Children of about eight and up want a radio-controlled tracked excavator that really digs in a sandbox: it drives up, swings round, fills its bucket and tips it into a toy truck. A brand that sells online needs it as a middle-priced toy. Parcels get dropped, and a toy with a snapped handle or a stalled arm comes back, so outside details must survive the post and a child who blocks the arm mustn't break it.

Boom, stick and bucket must all move under power, and the machine should look like a full-size excavator with its cab, rails and cylinders. It works in dry sand, with no one to clean or adjust it. It obeys a separate 2.4 GHz handset. The battery is charged outside the toy by a USB lead.

The maker is a plastic toy moulder that also casts zinc. Its moulds take at most four side slides. Assembly is by hand with screwdrivers and small presses, and nothing is adjusted on the line.

| Need | Target or limit |
|---|---|
| Volume | 100,000 a year |
| Scale | 1:20 |
| Payload | 30 g of sand |
| Digging | at least 10 mm below the tracks |
| Tipping | over a 120 mm rim |
| One full dig, lift and tip | 10 s at most |
| Driving | at least 0.1 m/s; climbs 20° |
| Slewing | at least 540° from end to end |
| Parked size, arm ahead | 380 × 120 × 210 mm at most |
| Mass with battery | 650 g at most |
| Supply | 3.7 V nominal; 30 min of mixed play |
| Safety | EN 71-1, EN 62115; battery reached only with a tool |
| Boxed drop | 0.8 m, nothing broken |

The designer's answer:

## What sand, children and parcels ask for

- **Bucket.** 30 g of sand at about 1.5 g/cm³ is 20 cm³. The bucket is 46 mm wide and holds about 6 cm² × 4.2 cm = 25 cm³, struck level.
- **Driving.** I take the toy as 570 g, so 600 g loaded, or 5.9 N. A 20° slope asks 5.9 × sin 20° = 2.0 N. Turning on the spot scrubs two 130 mm tracks sideways: 0.6 × 5.9 × 130 / 4 = 115 N mm, or 1.5 N per track at a 78 mm gauge.
- **Abuse.** A child will hold the arm or the upper works while the motor runs. Those two drives need a mechanical overload release.

## Three moving links, one motor

| Arm drive | For | Against |
|---|---|---|
| A motor in each link | Separate control | A 130 motor is 15.1 mm across its flats. The boom is 14.8 mm wide inside and the stick 10 mm |
| Screw drives in the cylinders | Looks right | 8 mm barrels need tiny motors and fine screws, in the sand |
| One crank on the deck, with rods | One motor, no motor leads along the arm | One fixed digging motion |

I choose the crank. The child can stop it anywhere, reverse it and slew, but can't move the links separately.

The crank has a 7.5 mm throw and stands 17.0 mm from the boom's foot. Its pin runs in a slotted lever on the boom, which rocks through 2 × asin(7.5 / 17.0) = 52°, so it needs no end stops. The same pin pushes a rod to the stick, about a quarter turn out of step. A second rod from the boom turns the bucket. One turn cuts, curls, lifts and tips. The visible cylinders slide freely and carry no drive.

## Gearing four equal motors

All four motors are 130 cans giving 0.7 mN m at 10,000 rpm. Each has a single-start worm on a 20-tooth wheel. Its 5.7° lead angle is below the 7.7° friction angle that 0.42 efficiency implies, so the drives hold without brakes. I allow 0.42 efficiency for the worm and 0.93 for each spur mesh.

| Axis | Ratio | Speed | Running torque | Most torque |
|---|---|---|---|---|
| Each track | 20 × 3 × 1.8 = 108 | 93 rpm | 0.027 N m | 0.061 N m at 0.9 A |
| Slew | 20 × 3.6 × 3.6 × 4.2 = 1,089 | 55°/s | 0.26 N m | 0.51 N m, clutch |
| Crank | 20 × 3 × 2.25 × 3.6 × 2.8 = 1,361 | 44°/s | 0.30 N m | 0.34 N m, clutch |

- **Tracks.** One sprocket turn lays 12 × 6.86 = 82 mm, so 93 rpm gives 0.127 m/s. Running pull is 0.027 / 0.0131 = 2.1 N per track, above both driving cases.
- **Crank.** I estimate that the loaded arm asks 0.15 to 0.17 N m, still to be tested.
- **Clutches.** Slew and arm each have a face ratchet with 45° flanks, pressed by a 13 N spring. It slips at 13 × 0.00625 × 1.5 = 0.12 N m on its own shaft.

The crank is overhung, because the boom's lever swings across its other side. At slip in mid-swing its pin carries 0.34 / 0.0075 = 45 N, and more near the ends of the swing. The two bearings are 8.7 mm apart. The lever is 12.5 mm beyond the nearer one, and the crank's gear, whose teeth can add 26 N, is 5.2 mm beyond it. The nearer bearing therefore takes up to (45 × 21.2 + 26 × 13.9) / 8.7 = 151 N in mid-swing. That is 14.5 MPa on 4 × 2.6 mm of ABS, at 7 rpm. Wear there isn't shown: it needs a life test, and bushes if the bores grow. The bearings stand on a closed box, tied by a web to the boom's right cheek.

## Tracks that nobody adjusts

Track motors in the tub would need shafts out to the sprockets, and would crowd the slew post and its wires. In the side frames, 20.2 mm deep inside, a 20.1 mm motor lies between the belt's runs and each track is a finished unit.

Linked shoes would mean 50 shoes and 50 pins a side. One soft moulded loop replaces them. It is 2.8 mm shorter than its path and is stretched on, so there is no tensioner to set. Twelve teeth in two staggered rows enter its windows by 2.2 mm.

Teeth alone may let a hard turn push the belt off, so sprocket and idler each have an outer rim. It stands 2 mm above the drum and 0.5 mm from the belt's edge. A 28 mm belt would reach over the idler's cheek and leave no room for a rim, so the belt is 23.3 mm wide, at some cost in grip. Twelve gaps in the rim let the mould draw past the teeth without slides.

## Slewing past a full turn with wires inside

Four track wires go down the hollow slew post. A slip ring would allow endless turning but adds contacts that sand can reach. One pair of fixed lugs allows only 340°. A loose ring with its own lug between them gives 680°, and a loop of slack takes the twist.

The post is 18 mm across and runs in the fixed gear's hub. A ring under the deck bears on the gear's rim.

## Keeping weight behind and sand ahead

The cell lies 66.5 mm behind the slew axis under a zinc engine cover, to balance the arm; stability with a full bucket out sideways must still be calculated. A bulkhead and two sills keep sand in the boom's well away from gears and board, and two slots drain it. A roof covers the crank. Rails and wiper are soft, so they bend in a parcel.

## Pieces, materials and what moulding asks

| Pieces | Material | Process |
|---|---|---|
| Body, cab, deck, chassis, cases, arm halves, links, track wheels, cylinders, small fittings | ABS | Injection moulding |
| Worms, middle and clutch gears, slew gear, crank wheel, slide block, stop ring, slew retainer | Acetal | Injection moulding |
| Worm gears, step and final gears, clutch pinions | PA6 | Injection moulding |
| Boom lever, coupling rods | PA6-GF30 | Injection moulding |
| Belts, hoses, driver | TPE | Injection moulding |
| Rails, wiper | TPU | Injection moulding |
| Skylight, lamp lens, beacon | PS | Injection moulding |
| Bucket, engine cover | Zinc | Die casting |
| Headed pins and shafts | C10C steel | Cold heading |
| Clutch springs | Stainless steel 304 | Coiling |
| Panels | PVC film | Die cutting |
| Receiver board | FR4 | Reflow soldering |

At 100,000 a year moulds pay for themselves, and shape costs little once it is in the steel. The larger plastic shells have 1.3 to 1.6 mm walls and draft. Deep windows in the gear cases and the arm lean 3° so that cavity and core shut without slides. In the gear meshes acetal runs against PA6 to limit wear, except at one PA6 pair in the slew gearbox.

## Bought parts and leads

I buy the motors, a protected 1,200 mAh 18500 cell, speaker, switch, LED, connectors, gear pins, the crank's dowel, screws and a brass insert. Only the motors share a plug type, so other leads can't be swapped. Slew and arm run in turn, so the motors draw at most 3 × 0.9 = 2.7 A. Sound, lamp and logic add 0.3 A, which leaves the 3 A battery connector no margin; the controller needs a lower limit when three motors run. Two lamp wires run inside the boom. A slit in the bulkhead pinches them, with a loop ahead for the boom's swing.

## Building and opening it

1. Screw the slew gear to the tub; add stop ring, deck and retainer.
2. Close each track unit, stretch on its belt, set it in the tub and screw on the cover.
3. Fit gearboxes, board and crank wheel to the deck.
4. Close the arm round its rods, then pin it to deck and crank.
5. Fit cab, body, cell and engine cover.

For the battery, one captive screw frees the cover, which slides 1.6 mm off its hooks. Screws also open body and gearboxes. Pressed pins in the arm aren't meant for service.

## Check against the brief

| Target | Verdict |
|---|---|
| 100,000 a year; middle price | Processes suit it; not costed, which must come before release |
| 1:20 | Met: 108 mm × 20 = 2.2 m wide, like a full-size 8 t machine |
| 30 g payload | To be tested; 0.30 N m against an estimated 0.17 |
| 10 mm below tracks | Missed: estimate 15 mm, but 15 − 11 = 4 mm once sand pushes up all the pin play; a longer crank throw is still to be worked out |
| 120 mm rim | To be tested; estimate 140 mm, but 140 − 11 = 129 mm with all the pin play hanging down |
| 10 s cycle | Met by calculation at 3.7 V: 360 / 44 = 8.2 s; missed at the cell's last 3 V: 8.2 × 3.7 / 3 = 10.1 s, so it needs faster gearing or an earlier cut-off |
| 0.1 m/s | Met by calculation at 3.7 V: 0.127 m/s; not shown at 3 V, at most 0.103 m/s, where the same change would help |
| 20° climb | Pull suffices by calculation; belt drag and grip to be tested |
| 540° slew | Met: 680° |
| 380 × 120 × 210 mm | Met: about 336 × 108 × 185 mm over axle heads and hoses |
| 650 g | Estimate 570 g; to be weighed |
| 3.7 V; 30 min | Met with one 3.7 V cell; by calculation 1.2 Ah / 1.8 A = 40 min with three motors, lamp and sound |
| Battery behind a tool | Met: one captive screw |
| Blocked arm mustn't break | Missed near the ends of the boom's and the stick's swing; sprung releases are still to be worked out |
| EN 71-1, EN 62115; boxed drop | To be tested |
| 2.4 GHz handset; USB charging | The board has a radio and the cell unplugs; handset and charging lead aren't in the model yet |
| Four side slides at most | Not shown; to be counted for each mould |
| Screwdrivers and small presses | Missed: trim, cab frame, lamp, switch and the bucket's rockers are glued and the insert is melted in; they need snap or press fits, and the film panels an adhesive back |

Weak spots, all still open:

- Pin play adds up to an estimated 11 mm at the bucket's teeth, and the rods give about 1.7 mm per newton. The crank needs a longer throw that takes the teeth 10 + 11 − 15 = 6 mm lower, plus the rods' give in sand and any play in the releases below, still to be worked out; it also lifts the bucket higher, but asks more torque.
- Near the ends of the boom's swing, and of the stick's, the crank's leverage rises, so the clutch protects the arm less there. A child can block it there too, so the boom's lever and the stick's rod each need a sprung release, their loads still to be worked out; they may add play and bulk.
- When the arm clutch slips, the crank mesh opens by an estimated 0.3 mm of its 2 mm depth; tooth strength there must be checked.
- The slew gear's guard is open below, and no shaft has a seal. Overlaps and grease must keep sand out; if a sand test shows they don't, the guard needs a lip and the shafts felt washers.
- The wheels' rims are low and the belts soft, so a hard turn may still push a belt over them; to be tested. It also pushes one end of each belt inward, where there is no rim and only the teeth hold it; to be tested too.
- The 0.9 A limit depends on the controller's program; a cut-out in each motor backs it up.

The model that follows has neither the longer throw nor the sprung releases yet. Next, all three before release:

1. Find the forces in a blocked arm all round the crank's turn, then size both springs.
2. Recalculate digging depth and tipping height, then dig in sand.
3. Try the belts in hard turns.

design.py (build123d, millimetres) builds the pieces and their assembly, and ends with product, the parts list, where each made piece names the folder of its shop programs. Its other words: bodies: what moves as one, the first standing still; joins: how the copies of a body hold; joints: a tree, each at 0 in the pose drawn; loops: pins that close a linkage; couples: gears, screws, belts and cables; followers: pushed along until they touch; rolls: how it runs on the floor; cables: drawn only; order: each copy with the way it comes from, and how far; show: about six seconds of the product at work; along: threaded on before the wire is fixed; pushed: stays until it is moved on; slings: cloth or cord fast to two bodies; digs: goes into the ground; yearly: how many are made in a year; spec: the ratings, loads, sizes and flows of such a product; drives: what moves each axis; tools: tool points with their payload. Part 1 of 3:

FILE: design.py
"""Radio-controlled toy crawler excavator, about 1:20."""
import math
from functools import cache

from build123d import *


def polar(at, length, angle):
    return at[0] + length * math.cos(math.radians(angle)), at[1] + length * math.sin(math.radians(angle))


# Mouldings and fastenings
WALL = 1.6
DRAFT, FINE_DRAFT, SHUT_OFF = 1.0, 0.6, 3  # the last on windows, where steel shuts on steel
INSIDE_R, ROOT_R = WALL / 2, 0.6  # between walls; at thinner walls, ribs and bosses
SCREW_D, PILOT_D, CLEAR_D, HEAD_ROOM = 2.3, 1.85, 2.6, 5.2  # thread-forming screw 2.3
BOSS_D, WELL_D, SEAT = 4.7, 7.4, 1.4
PIN_D, PIN_RUN, PIN_CLOSE, PIN_GRIP, SHOULDER_D, LEAD_IN = 3.0, 3.2, 3.1, 2.95, 4.0, 0.4
PEG_D, PEG_TIP_D, STUD_D, SPIGOT_D, GLUE_PLAY, BARB = 2.4, 2, 3.8, 5, 0.1, 0.4

# Bought units
MOTOR_D, MOTOR_FLATS, MOTOR_L, MOTOR_BOSS, MOTOR_SHAFT = 20.1, 15.1, 25, 6.1, 2  # 130 can motor
CELL_D, CELL_L, CELL_AT = 18.4, 52.5, (66.5, -29, 82.4)  # protected 18500 cell in its sleeve
SPEAKER_D, SPEAKER_AT = 28, (-28, -27.6)
SWITCH_AT, SWITCH_SIZE, SWITCH_TRAVEL = (25, 29), (8.6, 4.4, 4.7), 2

# Gears as (module, teeth, profile shift); levels count from the floor of a gear case
WORM_WHEEL, FIRST_PINION = (0.5, 20, 0), (0.5, 10, 0.3)
MIDDLE_WHEEL, MIDDLE_PINION, ARM_PINION = (0.5, 30, -0.3), (0.5, 20, 0.3), (0.5, 16, 0.3)
LARGE_WHEEL, STEP_PINION, CLUTCH_WHEEL = (0.5, 36, -0.3), (0.6, 10, 0.3), (0.6, 36, -0.3)
OUTPUT_PINION, SLEW_WHEEL, CRANK_WHEEL = (1, 10, 0.3), (1, 42, -0.3), (1, 28, -0.3)
BACKLASH = 0.1  # modules off each tooth
WORM_R, WORM_L, WORM_START, WORM_REACH = 2.5, 7, 2.6, 6.5
WORM_OFFSET = WORM_R + WORM_WHEEL[0] * WORM_WHEEL[1] / 2
GEAR_PIN_D, GEAR_BORE, GEAR_PIN_SUNK = 2, 2.12, 0.9
PIN_PLAY = 0.12  # in the half that closes a case, for the scatter of two mouldings
MOTOR_LEVEL, CASE_DEPTH, CASE_WINDOW = 10.1, 20.2, 2
LID_WINDOW = CASE_DEPTH - CASE_WINDOW
LOW_LEVEL, STEP_LEVEL, RAISED_LEVEL = 1.2, 1, 2.4
WORM_GEAR_H, MIDDLE_GEAR_H, STEP_GEAR_H, FACE_WIDTH = 10.4, 6.0, 7.1, 2.5
SPRING_D, SPRING_WIRE, SPRING_L, SPRING_FREE, SPRING_COILS = 6.3, 0.7, 14, 20.5, 6
RATCHET_R, RATCHET_FLANK, RATCHET_BASE = (5.3, 7.2), 45, 1.5
CLUTCH_LEVEL, CLUTCH_WEB, CLUTCH_SKIRT, JOURNAL_D, PINION_FROM, PINION_TO = 1.9, 2.5, 0.9, 12.8, -10.7, -4.2
FINAL_HUB_D = 6.5


def centres(a, b):
    return a[0] * (a[1] + b[1]) / 2


# Undercarriage: X across, Y along the tracks, sprockets at -Y
CHASSIS_TURN = 12
GAUGE, BELT_IN, BELT_R, BELT_WEB, AXLE_Z = 78, 14, 13.1, 1.2, 16.5
WHEEL_PITCHES, RUN_PITCHES, SHOE_L, TOOTH_ROW, TOOTH_W = 12, 19, 5.4, 5.8, 2
DRUM_R = BELT_R - BELT_WEB / 2
RIM_R, RIM_LEVELS, BELT_OUT = DRUM_R + 2.3, (16.6, 17.8), 9.3  # the wheels' outer rims; the belt's outer edge stays 0.5 mm inside them
BELT_PITCH = 2 * math.pi * BELT_R / WHEEL_PITCHES
BELT_RUN = RUN_PITCHES * BELT_PITCH
AXLE_STRETCH, DRUM_STRETCH = 0.3, 0.25  # each wheel presses into the soft belt, which is 2.8 mm shorter than its path
WHEELBASE = BELT_RUN + 2 * AXLE_STRETCH
SPROCKET, IDLER = (-WHEELBASE / 2, AXLE_Z), (WHEELBASE / 2, AXLE_Z)
CASE_X, FLOOR_X, SPLIT_X, WHEEL_X, FRAME_X = 20.4, 22, 29.5, 32.2, 53
FRAME_H, FRAME_WALL, FRAME_END = 24, 1.3, 49.8
IDLER_CHEEK = [(46, 10), (71.5, 10.5, 2), (71.5, 25.5, 2), (46, 27.5)]
TRACK_MIDDLE = polar(SPROCKET, centres(MIDDLE_PINION, LARGE_WHEEL), 0)
TRACK_WORM = polar(TRACK_MIDDLE, centres(FIRST_PINION, MIDDLE_WHEEL), -28)
FRAME_SCREWS, FRAME_SCREW_X, FRAME_PEG = [(1, 17), (40, 17)], 43, (-24, 8.6)
TRACK_WIRE, PLUG_WINDOW = (-5.8, 22), (4.6, 6.6)  # the motor's plug passes through
TUB_Z, TUB_TOP, TAB_T = 14, 33, 2
TUB_SCREWS = [(x, y) for x in (-14, 14) for y in (-24, 24)]

# Slew ring
RING_WEB, RING_TOP, POST_D, POST_END, LUG_ANGLE = 39, 41, 18, 31.2, 10
RING_SPIGOT_D, RING_SPIGOT_L = 21, 1
RING_SCREWS = [polar((0, 0), 14.4, a) for a in (90, 210, 330)]
POST_SCREWS = [(-5.6, 0), (5.6, 0)]
SLEW_TURN, SLEW_HALF = 90 - CHASSIS_TURN, 360 - 2 * LUG_ANGLE

# Upper works: the arm points to -X, the cab is at -Y
DECK_Z, DECK_FLOOR, DECK_TOP, HALF_W = 45, 46.6, 54, 45
BODY_TOP, TREAD_Z, LOCKER_Z, BODY_LEAN = 88, 83, 66, 1.5
TAIL = [(95, -HALF_W, 12), (101.5, 0, 200), (95, HALF_W, 12)]
CAB_FRONT, CAB_REAR, CAB_INNER, CAB_TOP = -50, 6, -13.8, 109
LOCKER_FRONT, STEP_X, WELL_SIDE, WELL_BACK, SKIRT_Z = -33, -3, 24, 23.5, 77
WELL_ROOF, BULKHEAD_X, BULKHEAD_TOP, RIB = 8.6, -10.5, 68.5, 1.2
SLIT_Y, SLIT_W = 9, 0.8  # the bulkhead's slit, which pinches the lamp's wires at its foot
BODY_SCREWS, BAY_SCREW = [(88, -32, 77), (-11, 37, 56), (17, -38.6, 72.5)], (49, 1, 76)  # x, y, level of the joint
CAB_SCREWS, CAB_FLOOR_SCREWS = [(-9, -10.7), (9.6, -36)], [(-43, -38), (0, -21)]
CAB_FLOOR_Z, DRIVER_AT = 53, (-13.5, -29.5, 59)
BOARD_AT, BOARD_SIZE, BOARD_HOLES = (75, -4.5, 58), (42, 32, 1.6), [(-17.5, 12.5), (17.5, -12.5)]
SOCKETS = {"left": (-16.6, -12), "right": (-9.4, -12), "slew": (3.8, -12), "speaker": (-9.4, 12.8), "lamp": (3.8, 12.8), "switch": (11, 12.8), "arm": (11, -12)}
# Only the motors share a plug. Ways, pitch, the socket's width, back, front and height, the tails' length and hole
JST_PH2, JST_ZH2, JST_ZH3 = (2, 2, 5.9, -2.8, 1.7, 6, 3.4, 0.75), (2, 1.5, 4.5, -2.2, 1.3, 4.5, 3.4, 0.73), (3, 1.5, 6, -2.2, 1.3, 4.5, 3.4, 0.73)
PICOBLADE2 = (2, 1.25, 4.25, -1.15, 2.05, 4.2, 2.3, 0.5)
MOTOR_LEADS = ("left", "right", "slew", "arm")
SERIES = {**dict.fromkeys(MOTOR_LEADS, JST_PH2), "speaker": JST_ZH2, "lamp": PICOBLADE2, "switch": JST_ZH3}
PLUG_GRIP, AERIAL_AT, PIGTAIL_AT, BATTERY_PLUG = 1.2, (19.3, -7.4), (-2.8, -12), (50.5, -17)
BATTERY_WAY = (46.2, -23.2, 54.8, -14.2)  # passes the JST SM housing with its catch
COVER_THREAD, COVER_SCREW_L, COVER_NECK, COVER_SLIDE = (2.5, 0.45, 4), 10, 1.8, 1.6  # captive M2.5 screw: diameter, pitch, length of thread
INSERT_D, INSERT_L, INSERT_TOP = 3.8, 4, 83.6
WIRE_D, BATTERY_WIRE_D = 1, 1.3  # AWG 26 and 22
BAY_FLOOR, PLUG_FLOOR, COVER_TOP, COVER_SCREW, COVER_HOOKS = 73.2, 80, 94.2, (56, 28.3), (41, 80.2)
COVER_PLAN = [(34, -32, 4), (85, -32, 4), (83, 25.5, 4), (41, 25.5, 4), (41, -8, 2), (34, -13, 4)]
RAIL_Y, RAIL_D = 39.5, 2.4
STEP_RAIL = [(11.5, BODY_TOP), (11.5, 120.5), (-27, 87), (-27, LOCKER_Z)]
SHORT_RAIL, LONG_RAIL = (22.5, 34), (40.5, 72.5)
INTAKE_AT, EXHAUST_AT, BEACON_AT = (67.5, 32.7), (89, 14.5), (1, -18)
SKYLIGHT = (-40.5, -38.5, -23, -20.5)
GRAB_RAIL_Y, GRAB_RAIL_Z, GRAB_RAIL_D, WIPER_Y = -40.4, (57.5, 100), 1.8, -26
SIDE_PANEL = [(39.5, 80.5, 1), (45.5, 58, 1), (75, 59.5, 5), (80, 63, 3), (73, 78, 6)]

# Deck gearboxes, each about its output shaft
SLEW_OUT = polar((0, 0), centres(OUTPUT_PINION, SLEW_WHEEL), -38)
SLEW_STEP = polar((0, 0), centres(STEP_PINION, CLUTCH_WHEEL), -20)
SLEW_WORM = polar(SLEW_STEP, centres(FIRST_PINION, LARGE_WHEEL), -15)
SLEW_EARS, SLEW_FEET = [(-10.6, -10.6), (59, -9)], [(18, 11), (60.6, -21.4)]
ARM_STEP = polar((0, 0), centres(STEP_PINION, CLUTCH_WHEEL), 35)
ARM_MIDDLE = polar(ARM_STEP, centres(ARM_PINION, LARGE_WHEEL), -45)
ARM_WORM = polar(ARM_MIDDLE, centres(FIRST_PINION, MIDDLE_WHEEL), -28)
ARM_EARS, ARM_FEET, ARM_BOX_Y, ARM_FOOT_Y, ARM_FOOT_Z = [polar((0, 0), 14.9, 135), (52, -9.4)], (39, 72), 14.7, 9.4, 53

# Arm: each link is drawn about its own pivot, x to the rear, y up, z toward the cab side
ARM_Y, FOOT = 5, (-5.5, 76)
BOOM_LIFT = 5.8
# One turn of the crank is one digging cycle. Its pin rocks the boom by a slotted lever and, a quarter turn out of step, pushes the stick's rod:
# the arm comes down open, cuts 15 mm deep, curls, lifts its load and tips it out at the top. Run backward, it lowers and releases the load
ARM_OUT, MESH_ANGLE, CRANK_THROW, CRANK_TURN = (26.5, 60.5), 163, 7.5, 112
CRANK_AT = polar(ARM_OUT, centres(OUTPUT_PINION, CRANK_WHEEL), MESH_ANGLE)
CRANK_PIN = polar(CRANK_AT, CRANK_THROW, CRANK_TURN)
CRANK_BACK, CRANK_TEETH_Z, STICK_ROD_Z, LEVER_Z, BUCKET_ROD_Z = -7.1, (-5.3, -1.4), (-1.2, 1.8), (2, 5.9), (-3.1, -0.3)
CRANK_SHAFT_D, CRANK_SHAFT_L, CRANK_BEARINGS, BLOCK = 4, 18, [(12.3, 14.9), (21, 23.6)], 5.6
CRANK_END_PLAY = 0.8  # between the crank's shaft and its keeper on the body
PEDESTAL_R, PEDESTAL_TOP, PEDESTAL_WEB_Y = 4.2, 63, 13.2  # the box that carries the crank's bearings
PEDESTAL_WEB = [(-2, DECK_Z), (-2, 66), (2.5, 66, 2), (4.9, 68), (4.9, DECK_Z)]
LIFT_FOOT, CHEEK, LIFT_LUG = (-22.5, 57), (9.7, 11.7), (3.1, 6.1)  # on the deck
BOOM_W, STICK_W, FLANGE, LINK_IN, LINK_OUT, LIFT_Z = 9, 6.6, 0.5, 7.4, 9.8, 14
STICK_PIN, LIFT_EYE, STICK_BARREL, LAMP_AT = (-174, 34), (-64.5, 41), (-88, 65), (-82.5, 41)
BOOM_BACK = [(-174, 40.5), (-160, 42, 25), (-146, 46, 25), (-50, 60, 36), (11.2, 2, 8)]
BOOM_PLAN = [*BOOM_BACK, (2.5, -10.2, 8), (-62, 24.7, 48), (-156, 25, 60), (-181, 28, 6.2), (-181, 40.5, 6.2)]
BOOM_SCREWS, BOOM_SCREW_Z, ROD_POST = [(-139, 31.5), (-104, 45.4), (-66, 50.6), (-40.4, 44.2)], -1.5, (-163, 28.5)
LEVER_PEG, LEVER_PEG_D, LEVER_HUB_D, LAMP_PEG_D = (-17, 9.5), 5, 6.2, 6.4
CLIPS = [(-139, 47, 8.3), (-108, 51.5, 8.3), (-39, 49.6, -43.4), (-21, 32.5, -43.4)]  # x, y, slope
BUCKET_PIN, ROCKER_PIN, HEEL_EYE, BUCKET_BARREL = (-25, -80), (-32, -66), (-4, 35), (-29, 11)
STICK_PLAN = [(-20, 29, 2), (-9, 32, 2), (0, 15, 10), (6, 0, 12), (-21, -84.5, 3), (-30.6, -84.5, 3.6), (-28.3, -63), (-22.5, 4)]
STICK_ROOM = [(x, y, max(*radius, 2.7) if radius else 30) for x, y, *radius in STICK_PLAN]  # blunter inside
STICK_SCREWS, HEEL_POST = [(-13, 22), (-18.6, -28)], (-6.5, 16)
KNEE, LINK_PIN, HITCH_POST = (-17, -12), (-6, -13), (2, -20)
CRANK_POST = (-9.5, -2)
BUCKET_TILT, BUCKET_W, BUCKET_WALL, BUCKET_LIP, BUCKET_TIP = 30, 46, 1, 25, 32
RAM_D, BARREL_D, BORE_END, EYE_D, EYE_W = 3.9, 8, 9, 7, 4
BARREL_L = {"lift": 48, "stick": 55, "bucket": 60}
RAM_L = {"lift": 64, "arm": 47}
HOSE_D, RIB_D, RIB_PITCH, INNER_HOSE, OUTER_HOSE = 2.2, 3.1, 1.8, 2.35, 4.7
HOSE_GRIP, PIPE_LEVEL = 1.9, 2  # sockets and saddles squeeze the soft hoses
LIFT_PORT, BELLY_PORT, FEED_PORT_X = (41, 6.3), (-55.5, 21), 18.5


# ---------------------------------------------------------------- sketches and features
def outline(*corners):
    """A polygon; a corner's third number is its radius."""
    with BuildSketch() as sketch:
        Polygon(*[c[:2] for c in corners], align=None)
        for x, y, radius in [c for c in corners if len(c) > 2 and c[2]]:
            fillet(sketch.vertices().sort_by_distance((x, y, 0))[0], radius)
    return sketch.sketch


def rect(x0, y0, x1, y1, radius=0):
    return outline((x0, y0, radius), (x1, y0, radius), (x1, y1, radius), (x0, y1, radius))


def discs(d, *places):
    with BuildSketch() as sketch:
        with Locations(*(places or [(0, 0)])):
            Circle(d / 2)
    return sketch.sketch


def slot(a, b, width):
    with BuildSketch() as sketch:
        with Locations(((a[0] + b[0]) / 2, (a[1] + b[1]) / 2)):
            SlotCenterToCenter(math.dist(a, b), width, rotation=heading(a, b))
    return sketch.sketch


def fan(r0, r1, middle, angle):
    """A piece of a ring."""
    return (discs(2 * r1) - discs(2 * r0)) & outline((0, 0), polar((0, 0), 3 * r1, middle - angle / 2), polar((0, 0), 3 * r1, middle + angle / 2))


def inset(shape, by):
    with BuildSketch() as sketch:
        add(shape)
        if by:
            offset(amount=-by, kind=Kind.INTERSECTION)
    return sketch.sketch


def heading(a, b):
    return math.degrees(math.atan2(b[1] - a[1], b[0] - a[0]))


def plus(*points):
    return tuple(map(sum, zip(*points)))


def from_boom(at):
    """A point of the boom in the deck's side view."""
    return polar(FOOT, math.hypot(*at), heading((0, 0), at) - BOOM_LIFT)


def to_boom(at):
    return polar((0, 0), math.dist(FOOT, at), heading(FOOT, at) + BOOM_LIFT)


def prism(sketch, start, end, lean=DRAFT, on=Plane.XY):
    """A sketch extruded from one level to another, narrowing by its draft on the way."""
    way = Vector(0, 0, math.copysign(1, end - start))
    solids = []
    for face in sketch.faces():
        solid = Solid.extrude(face.moved(Pos(0, 0, start)), way * abs(end - start))
        if lean:
            solid = solid.draft([f for f in solid.faces() if abs(f.normal_at().Z) < 0.5], Plane((0, 0, start), z_dir=way), lean)
        solids.append(solid.moved(on.location))
    return solids[0] if len(solids) == 1 else Compound(solids)


def pad(sketch, start, end, lean=DRAFT, on=Plane.XY):
    add(prism(sketch, start, end, lean, on))


def pocket(sketch, start, end, lean=DRAFT, on=Plane.XY):
    add(prism(sketch, start, end, lean, on), mode=Mode.SUBTRACT)


def trim(sketch, start, end, lean=0, on=Plane.XY):
    add(prism(sketch, start, end, lean, on), mode=Mode.INTERSECT)


def bore(d, start, end, *places):
    """A through hole cored from both ends, d across at its waist."""
    for mouth in (start, end):
        pocket(discs(d, *places), (start + end) / 2, mouth, -FINE_DRAFT)


def lead_in(d, at, face, way, on=Plane.XY):
    """A chamfer at the mouth of a hole that runs from that face along +z (way 1) or -z."""
    add(Solid.make_cone(d / 2 + LEAD_IN, d / 2 - 0.1, LEAD_IN + 0.1, Plane((*at, face), z_dir=(0, 0, way))).moved(on.location), mode=Mode.SUBTRACT)


def at_level(shape, z):
    return shape.edges().filter_by(lambda e: all(abs((e @ t).Z - z) < 0.001 for t in (0, 0.4, 1)))


def round_pocket(sketch, start, end, lean=DRAFT, radius=INSIDE_R):
    """A pocket whose walls run into its floor with a radius."""
    room = prism(sketch, start, end, lean)
    add(room.fillet(radius, at_level(room, end)), mode=Mode.SUBTRACT)


def sharp_edges(solid, hollow):
    """A solid's inside corners, or its outside ones."""
    found = ShapeList()
    for edge in solid.edges():
        normals = [face.normal_at(edge @ 0.5) for face in solid.faces() if edge in face.edges()]
        if normals[0].get_angle(normals[-1]) > 20 and solid.is_inside(edge @ 0.5 + (normals[0] - normals[-1]) * 0.02) == hollow:
            found.append(edge)
    return found


def eased(room, rim, radius=INSIDE_R):
    """The room in a shell with its corners rounded, but for those at its rim."""
    room = room.solid()
    return room.fillet(radius, [edge for edge in sharp_edges(room, False) if abs((edge @ 0.5).Z - rim) > 0.01])


def rooted(features, level, radius=INSIDE_R):
    """Walls, ribs or bosses with a radius all round their roots, on a floor at that level."""
    box = features.bounding_box()
    floor = prism(rect(box.min.X - 2, box.min.Y - 2, box.max.X + 2, box.max.Y + 2), level, level + math.copysign(WALL, level - box.center().Z), 0)
    joined = floor + features
    roots = at_level(joined, level).filter_by_position(Axis.X, box.min.X - 1, box.max.X + 1).filter_by_position(Axis.Y, box.min.Y - 1, box.max.Y + 1)
    return joined.fillet(radius, roots) - floor


def tray(sketch, rim, back, wall=WALL, lean=DRAFT):
    """A shell that is open at its rim."""
    pad(sketch, rim, back, lean)
    round_pocket(inset(sketch, wall), rim, back - math.copysign(WALL, back - rim), lean, wall / 2)


def screw_bosses(places, root, face, on=Plane.XY):
    """Bosses with pilot holes."""
    pad(discs(BOSS_D, *places), face, root, -FINE_DRAFT, on)
    pocket(discs(PILOT_D, *places), face, face + math.copysign(min(abs(root - face) + 0.5, 10), root - face), FINE_DRAFT, on)


def screw_wells(places, outside, face, on=Plane.XY):
    """Sunk seats for screw heads."""
    way = math.copysign(1, face - outside)
    pad(discs(WELL_D, *places), face, outside + way, -FINE_DRAFT, on)
    pocket(discs(HEAD_ROOM, *places), face - way * SEAT, outside - way, -FINE_DRAFT, on)
    pocket(discs(CLEAR_D, *places), face, face - 2 * way, 0, on)


def turned(*profile):
    """Revolves (radius, z) points about Z."""
    revolve(outline(*profile).moved(Plane.XZ.location).faces(), Axis.Z)


def bent_rod(points, d, radius):
    """A round rod along a polyline with bent corners."""
    with BuildPart() as rod:
        with BuildLine() as path:
            FilletPolyline(*points, radius=radius)
        with BuildSketch(Plane((*points[0], 0), x_dir=(*polar((0, 0), 1, heading(*points[:2]) + 90), 0), z_dir=(*polar((0, 0), 1, heading(*points[:2])), 0))):
            Circle(d / 2)
        sweep(path=path.wire())
    return rod.part


# ---------------------------------------------------------------- gears
@cache
def teeth(gear):
    """An involute spur gear, 20 degrees, with a tooth on +x."""
    module, count, shift = gear
    pressure, pitch = math.radians(20), module * count / 2
    base, root, tip = pitch * math.cos(pressure), pitch + module * (shift - 1.25), pitch + module * (shift + 1)
    start = max(base, root)

    def flank(radius, side, tooth):
        roll = math.acos(base / max(radius, base))
        half = (math.pi / 2 + 2 * shift * math.tan(pressure) - BACKLASH) / count + math.tan(pressure) - pressure - math.tan(roll) + roll
        return polar((0, 0), radius, 360 * tooth / count + side * math.degrees(half))

    edges = []
    for tooth in range(count):
        for side in (-1, 1):
            edges.append(Edge.make_three_point_arc(*[flank(r, side, tooth) for r in (start, (start + tip) / 2, tip)]))
            if start > root:
                edges.append(Edge.make_line(flank(root, side, tooth), flank(start, side, tooth)))
        edges += [Edge.make_line(flank(tip, -1, tooth), flank(tip, 1, tooth)), Edge.make_line(flank(root, 1, tooth), flank(root, -1, tooth + 1))]
    return Face(Wire.combine(edges)[0])


def make_worm():
    module = WORM_WHEEL[0]
    lead, root, over = math.pi * module, WORM_R - 1.25 * module, WORM_R + 1.2 * module
    half = lambda r: lead / 4 + BACKLASH * module + (r - WORM_R) * math.tan(math.radians(20))
    with BuildPart() as groove:
        with BuildLine() as turn:
            Helix(lead, lead, WORM_R)
        with BuildSketch(Plane.XZ):
            Polygon((root, -half(root)), (over, -half(over)), (over, half(over)), (root, half(root)), align=None)
        sweep(path=turn.wire(), is_frenet=True)
    with BuildPart() as worm:
        pad(discs(2 * (WORM_R + module)).rotate(Axis.Z, 45), 0, WORM_L, 0)
        for k in range(-3, 3):
            with Locations((0, 0, WORM_REACH - WORM_START + k * lead)):
                add(groove.part, mode=Mode.SUBTRACT)
        pocket(discs(MOTOR_SHAFT - 0.04), 0, WORM_L, 0)  # press fit on the 130 motor's knurled shaft
    return worm.part


def compound_gear(lower, step, upper, height):
    with BuildPart() as gear:
        pad(teeth(lower), 0, step, 0)
        pad(teeth(upper), step, height, 0)
        bore(GEAR_BORE, 0, height)
    return gear.part


def make_worm_gear():
    return compound_gear(FIRST_PINION, WORM_GEAR_H - 3, WORM_WHEEL, WORM_GEAR_H)


def make_middle_gear():
    return compound_gear(MIDDLE_WHEEL, FACE_WIDTH, MIDDLE_PINION, MIDDLE_GEAR_H)


def make_arm_gear():
    return compound_gear(MIDDLE_WHEEL, FACE_WIDTH, ARM_PINION, MIDDLE_GEAR_H)


def make_step_gear():
    return compound_gear(STEP_PINION, STEP_GEAR_H - FACE_WIDTH, LARGE_WHEEL, STEP_GEAR_H)


def make_final_gear():
    with BuildPart() as gear:
        pad(teeth(LARGE_WHEEL), 3, MIDDLE_GEAR_H, 0)
        pad(discs(FINAL_HUB_D), 3, 0)
        pocket(discs(PIN_GRIP), 0, MIDDLE_GEAR_H, 0)
        lead_in(PIN_GRIP, (0, 0), MIDDLE_GEAR_H, -1)
    return gear.part


def ratchet(level, play):
    """Six radial ridges with slanted flanks: the overload clutch."""
    crest = RATCHET_BASE - (1 + play) / math.tan(math.radians(RATCHET_FLANK))
    with BuildPart() as ridges:
        for k in range(6):
            pad(outline((-RATCHET_BASE, level - 0.2), (RATCHET_BASE, level - 0.2), (crest, level + 0.8 + play), (-crest, level + 0.8 + play)), RATCHET_R[0] - play, RATCHET_R[1] + play, 0, Plane.XZ.rotated((0, 0, 60 * k)))
    return ridges.part


def make_clutch_pinion():
    with BuildPart() as pinion:
        pad(teeth(OUTPUT_PINION), PINION_FROM, PINION_TO, 0)
        pad(discs(JOURNAL_D + 0.1), 0.2, PINION_TO)
        pad(discs(15) - rect(7, -4, 8, 4), 0.2, CLUTCH_LEVEL, 0)  # the flat takes the gate
        pocket(discs(9.8), CLUTCH_LEVEL, PINION_TO + WALL)
        pad(discs(6), PINION_TO + WALL, CLUTCH_LEVEL)
        bore(PIN_GRIP - 0.04, CLUTCH_LEVEL, PINION_TO)
        pocket(discs(4.4), PINION_FROM, PINION_TO)
        add(ratchet(CLUTCH_LEVEL, 0))
    return pinion.part


def make_clutch_gear():
    with BuildPart() as gear:
        pad(teeth(CLUTCH_WHEEL), -CLUTCH_SKIRT, CLUTCH_WEB, 0)
        pocket(discs(15.6), -CLUTCH_SKIRT, 0)  # its teeth reach down round the pinion's flange
        pad(discs(4.7), CLUTCH_WEB, CLUTCH_WEB + 1.1, 0)  # guides the spring
        pocket(discs(PIN_CLOSE), 0, CLUTCH_WEB + 1.1, 0)
        add(ratchet(0, 0.15), mode=Mode.SUBTRACT)
    return gear.part


def make_clutch_spring():
    with BuildPart() as spring:
        pad(discs(SPRING_D) - discs(SPRING_D - 2 * SPRING_WIRE), 0, SPRING_L, 0)
    return spring.part


COLLAR_LEVEL = CLUTCH_LEVEL + CLUTCH_WEB + SPRING_L
CLUTCH_SHAFT = [(0, -5), (1.2, -5), (1.5, -4.6), (1.5, COLLAR_LEVEL), (3.2, COLLAR_LEVEL), (3.2, COLLAR_LEVEL + 1.5), (1.5, COLLAR_LEVEL + 1.5), (1.5, 21.5), (1.2, 21.8), (0, 21.8)]


def make_clutch_shaft():
    with BuildPart() as shaft:
        turned(*CLUTCH_SHAFT)
    return shaft.part


def make_crank_wheel():
    """Its pin stands on +x, in a blind hole that stops the press."""
    (back, face), pin = CRANK_TEETH_Z, (CRANK_THROW, 0)
    with BuildPart() as wheel:
        pad(teeth(CRANK_WHEEL), back, face, 0)
        pocket(discs(21), back, face - 2)
        pad(discs(7.6) + discs(6.6, pin) + rect(0, -1, CRANK_THROW, 1), face - 2, CRANK_BACK)
        pocket(discs(CRANK_SHAFT_D - 0.06), CRANK_BACK, face, 0)
        pocket(discs(PIN_GRIP, pin), face, CRANK_PIN_Z[0], 0)
        lead_in(CRANK_SHAFT_D, (0, 0), CRANK_BACK, 1)
        lead_in(PIN_GRIP, pin, face, -1)
    return wheel.part


def make_slide_block():
    with BuildPart() as block:
        pad(rect(-BLOCK / 2, -BLOCK / 2, BLOCK / 2, BLOCK / 2, 0.8), *LEVER_Z, FINE_DRAFT)
        pocket(discs(PIN_CLOSE), *LEVER_Z, 0)
        lead_in(PIN_CLOSE, (0, 0), LEVER_Z[1], -1)
    return block.part


SLOT_ANGLE = heading((0, 0), to_boom(CRANK_PIN))


def make_boom_lever():
    """The boom's tail: the crank's block runs in its slot."""
    near, far = (math.dist(FOOT, CRANK_AT) + s * (CRANK_THROW + BLOCK / 2 + 0.4) for s in (-1, 1))
    tail = outline((0, -5.2), (near, -6.3), (far + 2.2, -5.5, 4), (far + 2.2, 5.5, 4), (near, 6.3), (0, 5.2))
    with BuildPart() as lever:
        pad(tail.rotate(Axis.Z, SLOT_ANGLE) + discs(11.2) + slot((0, 0), LEVER_PEG, 9.6), *LEVER_Z, FINE_DRAFT)
        pocket(rect(near, -BLOCK / 2 - 0.06, far, BLOCK / 2 + 0.06, 0.8).rotate(Axis.Z, SLOT_ANGLE), *LEVER_Z, FINE_DRAFT)
        for d, at in ((LEVER_HUB_D, (0, 0)), (LEVER_PEG_D, LEVER_PEG)):
            pocket(discs(d - 0.06, at), *LEVER_Z, 0)
            lead_in(d, at, LEVER_Z[1], -1)
    return lever.part


# ---------------------------------------------------------------- headed pins: (length, head diameter, length of the shoulder that stops the press)
LIFT_PIN_Z, STICK_PIN_Z, CRANK_PIN_Z = LIFT_Z + EYE_W / 2 + 0.2, BOOM_W + FLANGE + 0.2, (CRANK_BACK + 0.8, LEVER_Z[1] + 0.2)
PINS = {"short": (STICK_PIN_Z - 0.6, 5.6, STICK_PIN_Z - STICK_W - FLANGE), "lift": (LIFT_PIN_Z - LIFT_LUG[0], 5.6, LIFT_PIN_Z - CHEEK[1]), "crank": (CRANK_PIN_Z[1] - CRANK_PIN_Z[0], 5, 0),
        "link": (2 * LINK_OUT, 5.2, 0), "foot": (2 * CHEEK[1], 5, 0), "idler": (32, 5, 0), "half shaft": (30.5, 5, 0)}


def pin_profile(kind):
    length, head, shoulder = PINS[kind]
    neck = [(PIN_D / 2, -shoulder), (SHOULDER_D / 2, -shoulder), (SHOULDER_D / 2, 0)] if shoulder else [(PIN_D / 2, 0)]
    crown = [(1.5, 0.9), (1.1, 0.3), (0, 0.3)] if shoulder else [(0, 0.9)]
    return [(0, -length), (PIN_D / 2 - 0.3, -length), (PIN_D / 2, 0.3 - length), *neck, (head / 2, 0), (head / 2, 0.6), (head / 2 - 0.3, 0.9), *crown]


def headed_pin(kind):
    with BuildPart() as pin:
        turned(*pin_profile(kind))
    return pin.part


def make_short_pin():
    return headed_pin("short")


def make_lift_pin():
    return headed_pin("lift")


def make_crank_pin():
    return headed_pin("crank")


def make_link_pin():
    return headed_pin("link")


def make_foot_pin():
    return headed_pin("foot")


def make_idler_axle():
    return headed_pin("idler")


def make_half_shaft():
    return headed_pin("half shaft")


# ---------------------------------------------------------------- gear cases
def motor_face(worm_gear, side):
    return worm_gear[0] + WORM_REACH, worm_gear[1] + side * WORM_OFFSET


def pin_seats(seats, s, on):
    """Bosses on a case's floor that carry the gear pins; seats are (place, level of the gear)."""
    for place, level in seats:
        pad(discs(4.2, place), 0, s * (level - 0.1), on=on)
        pocket(discs(GEAR_PIN_D, place), s * level, -s * GEAR_PIN_SUNK, 0, on)


def pin_caps(caps, s, on):
    """Bosses under a lid that take the pins' other ends; caps are (place, top of the gear)."""
    for place, level in caps:
        pad(discs(4, place), s * (level + 0.2), s * CASE_DEPTH, -FINE_DRAFT, on)
        pocket(discs(GEAR_PIN_D + PIN_PLAY, place), s * 15.4, s * level, -FINE_DRAFT, on)


def motor_fork(face, side, s, on):
    """Two ribs that take the motor's front boss between them."""
    x, y = face
    for near, far in ((3.1, 8.4), (-3.1, -4.4)):
        pad(rect(x - 1.3, y + side * near, x - 0.05, y + side * far), 0, s * (MOTOR_LEVEL if far < 0 else 7.5), FINE_DRAFT, on)
    pad(rect(x - 1.3, y + side * 3.1, x - 0.05, y + side * 6), 0, s * MOTOR_LEVEL, FINE_DRAFT, on)


@cache
def slew_box_plan():
    x, y = motor_face(SLEW_WORM, -1)
    rear, half = x + MOTOR_L + 0.2 + WALL, MOTOR_FLATS / 2 + 0.15 + WALL
    return discs(26.8) + outline((3, 12), (x + 1.5, 1.5, 3), (x + 1.5, y + half), (rear, y + half, 2), (rear, y - half, 2), (18, y - half, 3), (-2, -12.5))


@cache
def arm_box_plan():
    x, y = motor_face(ARM_WORM, 1)
    rear, half, low = x + MOTOR_L + 0.2 + WALL, MOTOR_FLATS / 2 + 0.15 + WALL, DECK_FLOOR - ARM_OUT[1]
    return outline((-13.4, low, 13.3), (x + 1.5, low, 2), (x + 1.5, y - half), (rear, y - half, 2), (rear, y + half, 2), (23.5, y + half), (18, 24.5, 10.5), (-13.4, 8.2, 13.3))


def motor_window(face, s, level):
    """A notch in a gearbox's end wall for the motor's rear bearing and terminals."""
    x, y = face
    return prism(rect(x + MOTOR_L - 1, y - 3.15, x + MOTOR_L + 3, y + 3.15), s * MOTOR_LEVEL, s * level, SHUT_OFF)


def gear_case(plan, face, side, ears, seats, s):
    """The half of a gearbox that carries pins, motor and the output's journal."""
    with BuildPart() as case:
        tray(plan, s * MOTOR_LEVEL, -s * WALL, lean=FINE_DRAFT)
        pad(discs(5.4, *ears), s * MOTOR_LEVEL, s * 2, FINE_DRAFT)
        pocket(discs(PILOT_D, *ears), s * MOTOR_LEVEL, s * 2, FINE_DRAFT)
        pocket(discs(JOURNAL_D + 0.3), 0, -s * WALL, 0)
        add(motor_window(face, s, CASE_WINDOW), mode=Mode.SUBTRACT)
        motor_fork(face, side, s, Plane.XY)
        pin_seats(seats, s, Plane.XY)
    return case.part


def gear_lid(plan, face, ears, caps, s):
    with BuildPart() as lid:
        tray(plan, s * MOTOR_LEVEL, s * (CASE_DEPTH + WALL), lean=FINE_DRAFT)
        pad(discs(5.4, *ears), s * MOTOR_LEVEL, s * (CASE_DEPTH + WALL), FINE_DRAFT)
        bore(CLEAR_D, s * MOTOR_LEVEL, s * (CASE_DEPTH + WALL), *ears)
        pocket(discs(PIN_RUN), s * CASE_DEPTH, s * (CASE_DEPTH + WALL), 0)
        add(motor_window(face, s, LID_WINDOW), mode=Mode.SUBTRACT)
        pin_caps(caps, s, Plane.XY)
    return lid.part


def make_slew_case():
    with BuildPart() as case:
        add(gear_case(slew_box_plan(), motor_face(SLEW_WORM, -1), -1, SLEW_EARS, [(SLEW_WORM, LOW_LEVEL), (SLEW_STEP, STEP_LEVEL)], 1))
        for x, y in SLEW_FEET:
            pad(slot((x, y), (x - 5, y - (3 if y > 0 else 0)), 5.6) - inset(slew_box_plan(), 0.8), MOTOR_LEVEL, MOTOR_LEVEL - WALL, 0)
        pocket(discs(CLEAR_D, *SLEW_FEET), MOTOR_LEVEL, MOTOR_LEVEL - WALL, 0)
    return case.part


def make_slew_lid():
    return gear_lid(slew_box_plan(), motor_face(SLEW_WORM, -1), SLEW_EARS, [(SLEW_WORM, LOW_LEVEL + WORM_GEAR_H), (SLEW_STEP, STEP_LEVEL + STEP_GEAR_H)], 1)


def make_arm_case():
    level, reach = ARM_FOOT_Z - ARM_OUT[1], ARM_BOX_Y - ARM_FOOT_Y
    with BuildPart() as case:
        add(gear_case(arm_box_plan(), motor_face(ARM_WORM, 1), 1, ARM_EARS, [(ARM_WORM, LOW_LEVEL), (ARM_MIDDLE, RAISED_LEVEL), (ARM_STEP, STEP_LEVEL)], -1))
        for x in [foot - ARM_OUT[0] for foot in ARM_FEET]:  # forked feet
            pad(rect(x - 3.8, level - 0.04, x + 3.8, level + 2.04), WALL, reach + 2.6, FINE_DRAFT)
            pocket(slot((x, reach), (x, reach + 5), CLEAR_D), 1 - level, -3 - level, 0, Plane.XZ)
    return case.part


def make_arm_lid():
    caps = [(ARM_WORM, LOW_LEVEL + WORM_GEAR_H), (ARM_MIDDLE, RAISED_LEVEL + MIDDLE_GEAR_H), (ARM_STEP, STEP_LEVEL + STEP_GEAR_H)]
    return gear_lid(arm_box_plan(), motor_face(ARM_WORM, 1), ARM_EARS, caps, -1)


# ---------------------------------------------------------------- undercarriage
# Track cases and frames are drawn with x along the track, y up and z across; s is 1 on the right and -1 on the left.
def track_case(s):
    floor, (x, y) = Plane.XY.offset(s * FLOOR_X), motor_face(TRACK_WORM, 1)
    with BuildPart() as case:
        tray(slot(SPROCKET, IDLER, FRAME_H), s * SPLIT_X, s * CASE_X, FRAME_WALL, FINE_DRAFT)
        pin_seats([(TRACK_WORM, LOW_LEVEL), (TRACK_MIDDLE, LOW_LEVEL)], s, floor)
        motor_fork((x, y), 1, s, floor)
        for low, high in ((y - 7, y - 3.1), (y + 3.1, y + 6.5)):  # behind the motor
            pad(rect(x + MOTOR_L + 0.05, low, x + MOTOR_L + 1.4, high), 0, s * 12, FINE_DRAFT, floor)
        pad(discs(6, FRAME_PEG), s * FLOOR_X, s * SPLIT_X, FINE_DRAFT)  # under the motor's flat
        pocket(discs(PEG_D + PIN_PLAY, FRAME_PEG), s * SPLIT_X, s * FLOOR_X, FINE_DRAFT)
        pad(discs(FINAL_HUB_D + 2.8, SPROCKET), 0, s * (LOW_LEVEL + 2), on=floor)  # nest that centres the final gear for its shaft
        pocket(discs(FINAL_HUB_D + 0.3, SPROCKET), s * (LOW_LEVEL + 2), s * (LOW_LEVEL - 0.1), on=floor)
        lead_in(FINAL_HUB_D + 0.3, SPROCKET, s * (LOW_LEVEL + 2), -s, floor)
        pocket(discs(PIN_RUN, SPROCKET), s * LOW_LEVEL, -s * 0.7, 0, floor)
        pad(discs(6.4, IDLER), s * FLOOR_X, s * (WHEEL_X - 0.2))
        bore(PIN_GRIP - 0.03, s * WHEEL_X, s * CASE_X, IDLER)
        add(rooted(prism(rect(FRAME_END - FRAME_WALL, 5.5, FRAME_END, 27.5), s * FLOOR_X, s * SPLIT_X, FINE_DRAFT), s * FLOOR_X, ROOT_R))  # keeps the sand out
        screw_wells(FRAME_SCREWS, s * CASE_X, s * FRAME_SCREW_X)
        pocket(rect(*[at + side * size / 2 for side in (-1, 1) for at, size in zip(TRACK_WIRE, PLUG_WINDOW)], 0.4), s * CASE_X, s * FLOOR_X, 0)
        for across, along in [p for p in TUB_SCREWS if p[0] > 0]:  # tabs under the tub's screws
            pad(rect(along - 6, TUB_Z - 0.05, along + 6, TUB_Z + TAB_T + 0.05), s * CASE_X, s * (across - 3.6), FINE_DRAFT)
            pocket(discs(CLEAR_D, (along, s * across)), 1 - TUB_Z, -TUB_Z - 3, 0, Plane.XZ)
    return case.part


def frame_form(s, wall):
    """The side frame's outside, or with a wall the room in it."""
    low, high, end = AXLE_Z - FRAME_H / 2 + wall, AXLE_Z + FRAME_H / 2 - wall, FRAME_END - wall
    lid = FLOOR_X + CASE_DEPTH + FRAME_WALL - wall
    with BuildPart() as form:
        pad(rect(-end, 10.5 + wall, end, high - 0.6), s * SPLIT_X, s * (FRAME_X - 0.6 - wall), FINE_DRAFT)
        chamfer(form.edges().group_by(Axis.Z)[-1 if s > 0 else 0].sort_by(Axis.Y)[-1], 4 - 0.6 * wall)
        pad(rect(-end, low, end, high), s * SPLIT_X, s * lid, FINE_DRAFT)
    return form.part


def under_cheek(s):
    """The room between the idler's cheek and the frame's rim."""
    return prism(outline(*IDLER_CHEEK), s * (FRAME_X - 2), s * SPLIT_X, -SHUT_OFF) & prism(rect(FRAME_END - 0.8, 0, WHEELBASE, TUB_TOP), 0, s * FRAME_X, 0)


def track_frame(s):
    floor, lid, skin = Plane.XY.offset(s * FLOOR_X), FLOOR_X + CASE_DEPTH, FRAME_X - 0.6
    rollers, cheek = [(14.5 * k, 7.9) for k in range(-3, 4)], outline(*IDLER_CHEEK)
    with BuildPart() as frame:
        add(frame_form(s, 0))
        pad(slot(SPROCKET, (0, AXLE_Z), FRAME_H), s * SPLIT_X, s * (SPLIT_X + 1.5), FINE_DRAFT)  # closes the final drive
        pad(rect(44, 9.5, FRAME_END - 0.16, 28), s * lid, s * FRAME_X, FINE_DRAFT)
        pad(cheek, s * (FRAME_X - 2), s * FRAME_X)  # carries the idler
        add(under_cheek(s) & prism(rect(0, 0, FRAME_END + 0.3, TUB_TOP), s * (FRAME_X - 2), s * SPLIT_X, FINE_DRAFT))
        pad(discs(6.2, *rollers), s * lid, s * (skin - 1))
        for x in (-21, 12):  # carrier roller brackets
            pad(rect(x - 2.5, 25.4, x + 2.5, 28.2), s * lid, s * (skin - 1.2))
        add(eased(frame_form(s, FRAME_WALL), s * SPLIT_X, ROOT_R), mode=Mode.SUBTRACT)
        pocket(discs(2.8, *rollers), s * (skin - 1), s * (lid + FRAME_WALL))
        for x in (-26, 33):  # steps
            pad(rect(x - 5, 16.5, x + 5, 22, 0.6) - rect(x - 3.9, 17.6, x + 3.9, 23), s * skin, s * FRAME_X, 0)
        pad(rect(1 - FRAME_END, 11, 44.5, 12.2), s * skin, s * FRAME_X, 0)
        pad(discs(6.5, SPROCKET) + discs(4.4, TRACK_MIDDLE), s * (SPLIT_X + 1), s * (WHEEL_X - 0.2))
        pocket(discs(PIN_RUN, SPROCKET, IDLER), s * SPLIT_X, s * FRAME_X, 0)
        pocket(discs(13.4, SPROCKET) - discs(6.8, SPROCKET), s * SPLIT_X, s * (SPLIT_X + 0.4), 30)  # clears the final gear's gate
        pocket(discs(GEAR_PIN_D + PIN_PLAY, TRACK_MIDDLE), s * SPLIT_X, s * (SPLIT_X + 1.7), 0)
        pad(rect(TRACK_WORM[0] - 2.3, 11.2, TRACK_WORM[0] + 2.3, 14.1), s * (skin - 1), s * lid, FINE_DRAFT)
        pin_caps([(TRACK_WORM, LOW_LEVEL + WORM_GEAR_H)], s, floor)
        for x in (-31, -19):  # ribs that hold the motor down
            pad(rect(x - 0.6, 11.2, x + 0.6, 22), s * (skin - 1), s * lid, FINE_DRAFT)
        pad(discs(3.2, FRAME_PEG), s * SPLIT_X, s * lid, -FINE_DRAFT)
        pad(discs(PEG_D, FRAME_PEG), s * SPLIT_X, s * (SPLIT_X - 2.5))
        screw_bosses(FRAME_SCREWS, s * (skin - FRAME_WALL), s * FRAME_SCREW_X)
    return frame.part


def make_left_track_case():
    return track_case(-1)


def make_right_track_case():
    return track_case(1)


def make_left_track_frame():
    return track_frame(-1)


def make_right_track_frame():
    return track_frame(1)


def wheel_teeth():
    """Outline and level of each tooth."""
    radius, middle = DRUM_R, GAUGE / 2 - WHEEL_X
    tooth = outline((radius - 1, -1.05), (radius + 0.9, -1.05), (radius + 2.5, -0.4), (radius + 2.5, 0.4), (radius + 0.9, 1.05), (radius - 1, 1.05))
    return [(tooth.rotate(Axis.Z, 360 * k / WHEEL_PITCHES), middle + TOOTH_ROW * (-1) ** k - TOOTH_W / 2) for k in range(WHEEL_PITCHES)]


def track_wheel():
    """A drum with two staggered rows of teeth for the belt's windows, and an outer rim that keeps the belt on."""
    drum, (low, end) = discs(2 * (DRUM_R + DRUM_STRETCH)).rotate(Axis.Z, 15), RIM_LEVELS
    with BuildPart() as wheel:
        pad(discs(2 * RIM_R), low, end)
        for k in range(WHEEL_PITCHES):  # gaps through which the mould draws past the teeth
            pocket(rect(DRUM_R - 1, -1.3, RIM_R + 1, 1.3).rotate(Axis.Z, 360 * k / WHEEL_PITCHES), end, low)
        pad(drum, 0, end, 0)  # straight, because both halves of the mould shape it
        round_pocket(inset(drum, FRAME_WALL), 0, end - WALL, FINE_DRAFT, FRAME_WALL / 2)
        for tooth, level in wheel_teeth():
            pad(tooth, level, level + TOOTH_W, 0)
        pad(discs(6.2), 0, 17, -FINE_DRAFT)
    return wheel.part


def make_sprocket():
    face = FRAME_X - WHEEL_X
    with BuildPart() as sprocket:
        add(track_wheel())
        pad(discs(21), 17, face)
        pocket(discs(17), 15, face - WALL)
        pad(discs(6.2), 0, face - 1, -FINE_DRAFT)
        pocket(discs(1.8, *[polar((0, 0), 10.3, 30 * k + 15) for k in range(12)]), face, face - 1.5)
        pad(discs(1.2, *[polar((0, 0), 7.2, 45 * k) for k in range(8)]), face, face + 0.3)  # bolt heads
        pocket(discs(5.4), face, face - 1)
        bore(PIN_GRIP - 0.04, 11, face - 1)
        pocket(discs(3.5), 0, 11, FINE_DRAFT)
    return sprocket.part


def make_idler():
    length = FRAME_X - WHEEL_X - 2.2
    with BuildPart() as idler:
        add(track_wheel())
        pad(discs(6.4), 17, length)
        bore(PIN_RUN, 0, length)
    return idler.part


def make_track_belt():
    top, edge, across = AXLE_Z - BELT_R, BELT_IN, Plane.ZY
    crown = lambda high, rim: outline((-edge, -0.3), (edge, -0.3), (edge, rim), (7, high, 20), (-7, high, 20), (-edge, rim))
    with BuildPart() as shoe:
        pad(crown(top - 1.3, 0.7), -SHOE_L / 2, SHOE_L / 2, 0, across)
        for side in (-1, 1):  # windows for the sprocket's teeth
            for end in (-1, 1):
                pocket(rect(side * 4.4, -1, side * 7.2, 1.4), end * (BELT_PITCH / 2 - 1.25), end * SHOE_L, 0, across)
        pad(crown(top, 1.7) & rect(-edge, 1.4, edge, top) + rect(-edge, 0, -7.2, 2) + rect(7.2, 0, edge, 2), SHOE_L / 2 - 1.2, SHOE_L / 2, 0, across)  # grouser
        pad(discs(1.6, (0.6, -5), (0.6, 5)), -1.6, 0.8 - top, 0, Plane.XZ)  # bolt heads
        pad(discs(2.3, (BELT_PITCH / 2, 0.95)), -3.8, 3.8, 0)  # knuckle
        pocket(rect(-BELT_PITCH, -1, BELT_PITCH, top + 1), BELT_OUT, BELT_IN + 1, 0)  # makes room for the wheels' rims
    places = []
    for turn, end in ((0, 1), (180, -1)):
        places += [Location((end * (k + 0.5 - RUN_PITCHES / 2) * BELT_PITCH, end * BELT_R, 0), turn) for k in range(RUN_PITCHES)]
        angles = [turn - 360 * (k + 0.5) / WHEEL_PITCHES for k in range(WHEEL_PITCHES // 2)]
        places += [Location((*polar((end * BELT_RUN / 2, 0), BELT_R, a + 90), 0), a) for a in angles]
    ends = (-BELT_RUN / 2, 0), (BELT_RUN / 2, 0)
    with BuildPart() as belt:
        for start, end in ((-10.5, -7.4), (-4.2, 4.2), (7.4, BELT_OUT - 0.4)):  # webs that hinge the shoes
            pad(slot(*ends, 2 * BELT_R + BELT_WEB) - slot(*ends, 2 * BELT_R - BELT_WEB), start, end, 0)
        with Locations(*places):
            add(shoe.part)
    return belt.part


def tub_plan():
    return outline((-CASE_X, -45), (-17, -45), (0, -22, 16), (17, -45), (CASE_X, -45), (CASE_X, 45), (17, 45), (0, 22, 16), (-17, 45), (-CASE_X, 45))


def lead_ways():
    """Notches in the tub for the motors' leads."""
    return Compound([prism(rect(s * 18, TRACK_WIRE[0] - 2.3, s * 22, TRACK_WIRE[0] + 2.3), TRACK_WIRE[1] + 2.2, TUB_Z, -SHUT_OFF) for s in (-1, 1)])

def make_chassis_tub():
    with BuildPart() as tub:
        tray(tub_plan(), TUB_Z, TUB_TOP, FRAME_WALL, FINE_DRAFT)
        screw_bosses(TUB_SCREWS, TUB_TOP - WALL, TUB_Z + TAB_T)
        for x, y in TUB_SCREWS:
            pocket(rect(1.25 * x, y - 6.15, 1.6 * x, y + 6.15), TUB_Z, TUB_Z + TAB_T + 0.05)
        add(lead_ways(), mode=Mode.SUBTRACT)
        pad((inset(tub_plan(), 0.3) - inset(tub_plan(), 1.6)) & rect(-16, -50, 16, 50), TUB_TOP, TUB_TOP + 0.6, 0)  # flanges along the X frame's waist
        pocket(discs(RING_SPIGOT_D + 0.3) + discs(CLEAR_D, *RING_SCREWS), TUB_TOP, TUB_TOP - WALL, 0)
        pocket(discs(HEAD_ROOM, *RING_SCREWS), TUB_TOP - WALL, TUB_TOP - SEAT, 0)
    return tub.part


def make_chassis_cover():
    with BuildPart() as cover:
        pad(tub_plan(), 0, -WALL)
        for s in (-1, 1):  # lips that locate it in the tub
            pad(rect(s * 17.4, 0, s * (CASE_X - FRAME_WALL - 0.15), 15), 0, 1.5, 5)
        pocket(discs(CLEAR_D, *TUB_SCREWS), 0, -WALL, 0)
    return cover.part


def make_slew_gear():
    with BuildPart() as gear:
        pad(teeth(SLEW_WHEEL), TUB_TOP, RING_TOP, 0)
        round_pocket(discs(35.4) - discs(21.45), TUB_TOP, RING_WEB - WALL)
        round_pocket(discs(35), RING_TOP, RING_WEB, radius=ROOT_R)
        add(rooted(prism(discs(21.6), RING_WEB, DECK_Z - 0.2, FINE_DRAFT), RING_WEB, ROOT_R))
        pad(discs(RING_SPIGOT_D), TUB_TOP, TUB_TOP - RING_SPIGOT_L, 3)  # centres it in the tub; its free end takes the gate
        pocket(discs(POST_D + 0.25), DECK_Z, TUB_TOP - RING_SPIGOT_L, FINE_DRAFT)
        lead_in(POST_D + 0.25, (0, 0), DECK_Z - 0.2, -1)  # clears the post's root
        screw_bosses(RING_SCREWS, RING_WEB - SEAT, TUB_TOP)
        pad(fan(13.2, 18, 270, LUG_ANGLE) & discs(34.9) + fan(17, 18, 270, LUG_ANGLE), RING_WEB, RING_TOP, 0)  # fixed stop
    return gear.part


def make_stop_ring():
    with BuildPart() as ring:
        pad(discs(25.4) + fan(12, 16.8, 180, LUG_ANGLE), 0, 5.7, FINE_DRAFT)
        pocket(discs(22), 0, 5.7, FINE_DRAFT)
        lead_in(22, (0, 0), 0, 1)  # clears the hub's root
    return ring.part


def make_slew_retainer():
    with BuildPart() as retainer:
        pad(discs(23.4), 0, -WALL)
        pocket(slot((0, -2), (0, 2), 5.6) + discs(CLEAR_D, *POST_SCREWS), 0, -WALL, 0)
    return retainer.part


# ---------------------------------------------------------------- upper works
def deck_walls(profile, *spans):
    """Drafted walls on the deck's floor, each between two y, with one side view."""
    with BuildPart() as walls:
        for span in spans:
            pad(rect(-35, min(span), 20, max(span)), DECK_FLOOR, 85, FINE_DRAFT)
        trim(profile, -30, 30, on=Plane.XZ)
    return walls.part


def deck_cheeks():
    """The walls that carry boom, lift cylinders and crank."""
    pair = lambda near, far: [(ARM_Y + s * near, ARM_Y + s * far) for s in (-1, 1)]
    lug = lambda at, r: outline((at[0] - r - 0.3, DECK_Z), (at[0] - r, at[1] + r, r - 0.2), (at[0] + r, at[1] + r, r - 0.2), (at[0] + r + 0.3, DECK_Z))
    x, sides = CRANK_AT[0], pair(CHEEK[0] - 0.3, CHEEK[1] + 0.1)
    (near, near_inside), (far_inside, far) = CRANK_BEARINGS
    with BuildPart() as cheeks:
        add(deck_walls(outline((-27, DECK_Z), (-26.3, 60.8, 3.5), (-18.4, 60.8, 1.5), (-10.4, 81.3, 5), (-0.5, 81.3, 5), (2.5, DECK_Z)), *sides))
        add(deck_walls(lug(LIFT_FOOT, 3.6), *pair(LIFT_LUG[0] - 0.1, LIFT_LUG[1] + 0.1)))  # second seats of the lift pins
        # The crank is overhung, so its two bearings stand on a closed box, which a web ties to the right cheek
        add(deck_walls(lug(CRANK_AT, PEDESTAL_R), (near - 0.2, far + 0.2)))
        pocket(rect(x - PEDESTAL_R - 0.5, near_inside, x + PEDESTAL_R + 0.5, far_inside), PEDESTAL_TOP, FOOT[1], -FINE_DRAFT)
        pocket(rect(x - PEDESTAL_R + WALL, near_inside, x + PEDESTAL_R - WALL, far_inside), PEDESTAL_TOP, DECK_FLOOR, FINE_DRAFT)
        add(deck_walls(outline(*PEDESTAL_WEB), (PEDESTAL_WEB_Y, sides[1][1])))
        pad(rect(LIFT_FOOT[0] - RIB / 2, ARM_Y - CHEEK[0], LIFT_FOOT[0] + RIB / 2, ARM_Y + CHEEK[0]), DECK_TOP, DECK_FLOOR, -FINE_DRAFT)
        pocket(discs(PIN_GRIP, FOOT, LIFT_FOOT) + discs(CRANK_SHAFT_D + 0.1, CRANK_AT), -30, 30, 0, Plane.XZ)
        pocket(discs(PIN_CLOSE, FOOT), -ARM_Y, 30, 0, Plane.XZ)
    return cheeks.part


def sand_walls():
    """A bulkhead behind the lift cylinders and two sills: sand that falls into the boom's well stays ahead of the gears and runs out through the floor."""
    left, front = CAB_INNER + 1.2, LOCKER_FRONT + 1
    with BuildPart() as walls:
        pad(rect(front - 1, left, BULKHEAD_X + RIB, WELL_SIDE + RIB) - rect(front - 2, left + RIB, BULKHEAD_X, WELL_SIDE) - rect(front - 2, 0, front, 30), DECK_TOP, DECK_FLOOR, -FINE_DRAFT)
        pad(rect(BULKHEAD_X, ARM_Y - CHEEK[0] - 0.5, BULKHEAD_X + RIB, ARM_Y + CHEEK[0] + 0.5), BULKHEAD_TOP, DECK_FLOOR, -FINE_DRAFT)
        pocket(rect(BULKHEAD_X - 1, SLIT_Y - SLIT_W / 2, BULKHEAD_X + 3, SLIT_Y + SLIT_W / 2), DECK_TOP, BULKHEAD_TOP, -2 * DRAFT)  # slit that holds the lamp's lead
    return walls.part


def deck_frame():
    """Cheeks and sand walls, with a radius where they meet each other and the floor."""
    walls = (deck_cheeks() + sand_walls()).solids()
    upright = lambda solid: [edge for edge in sharp_edges(solid, True) if abs((edge % 0.5).Z) > 0.99]
    return rooted(Compound([solid.fillet(INSIDE_R, upright(solid)) for solid in walls]), DECK_FLOOR, ROOT_R)
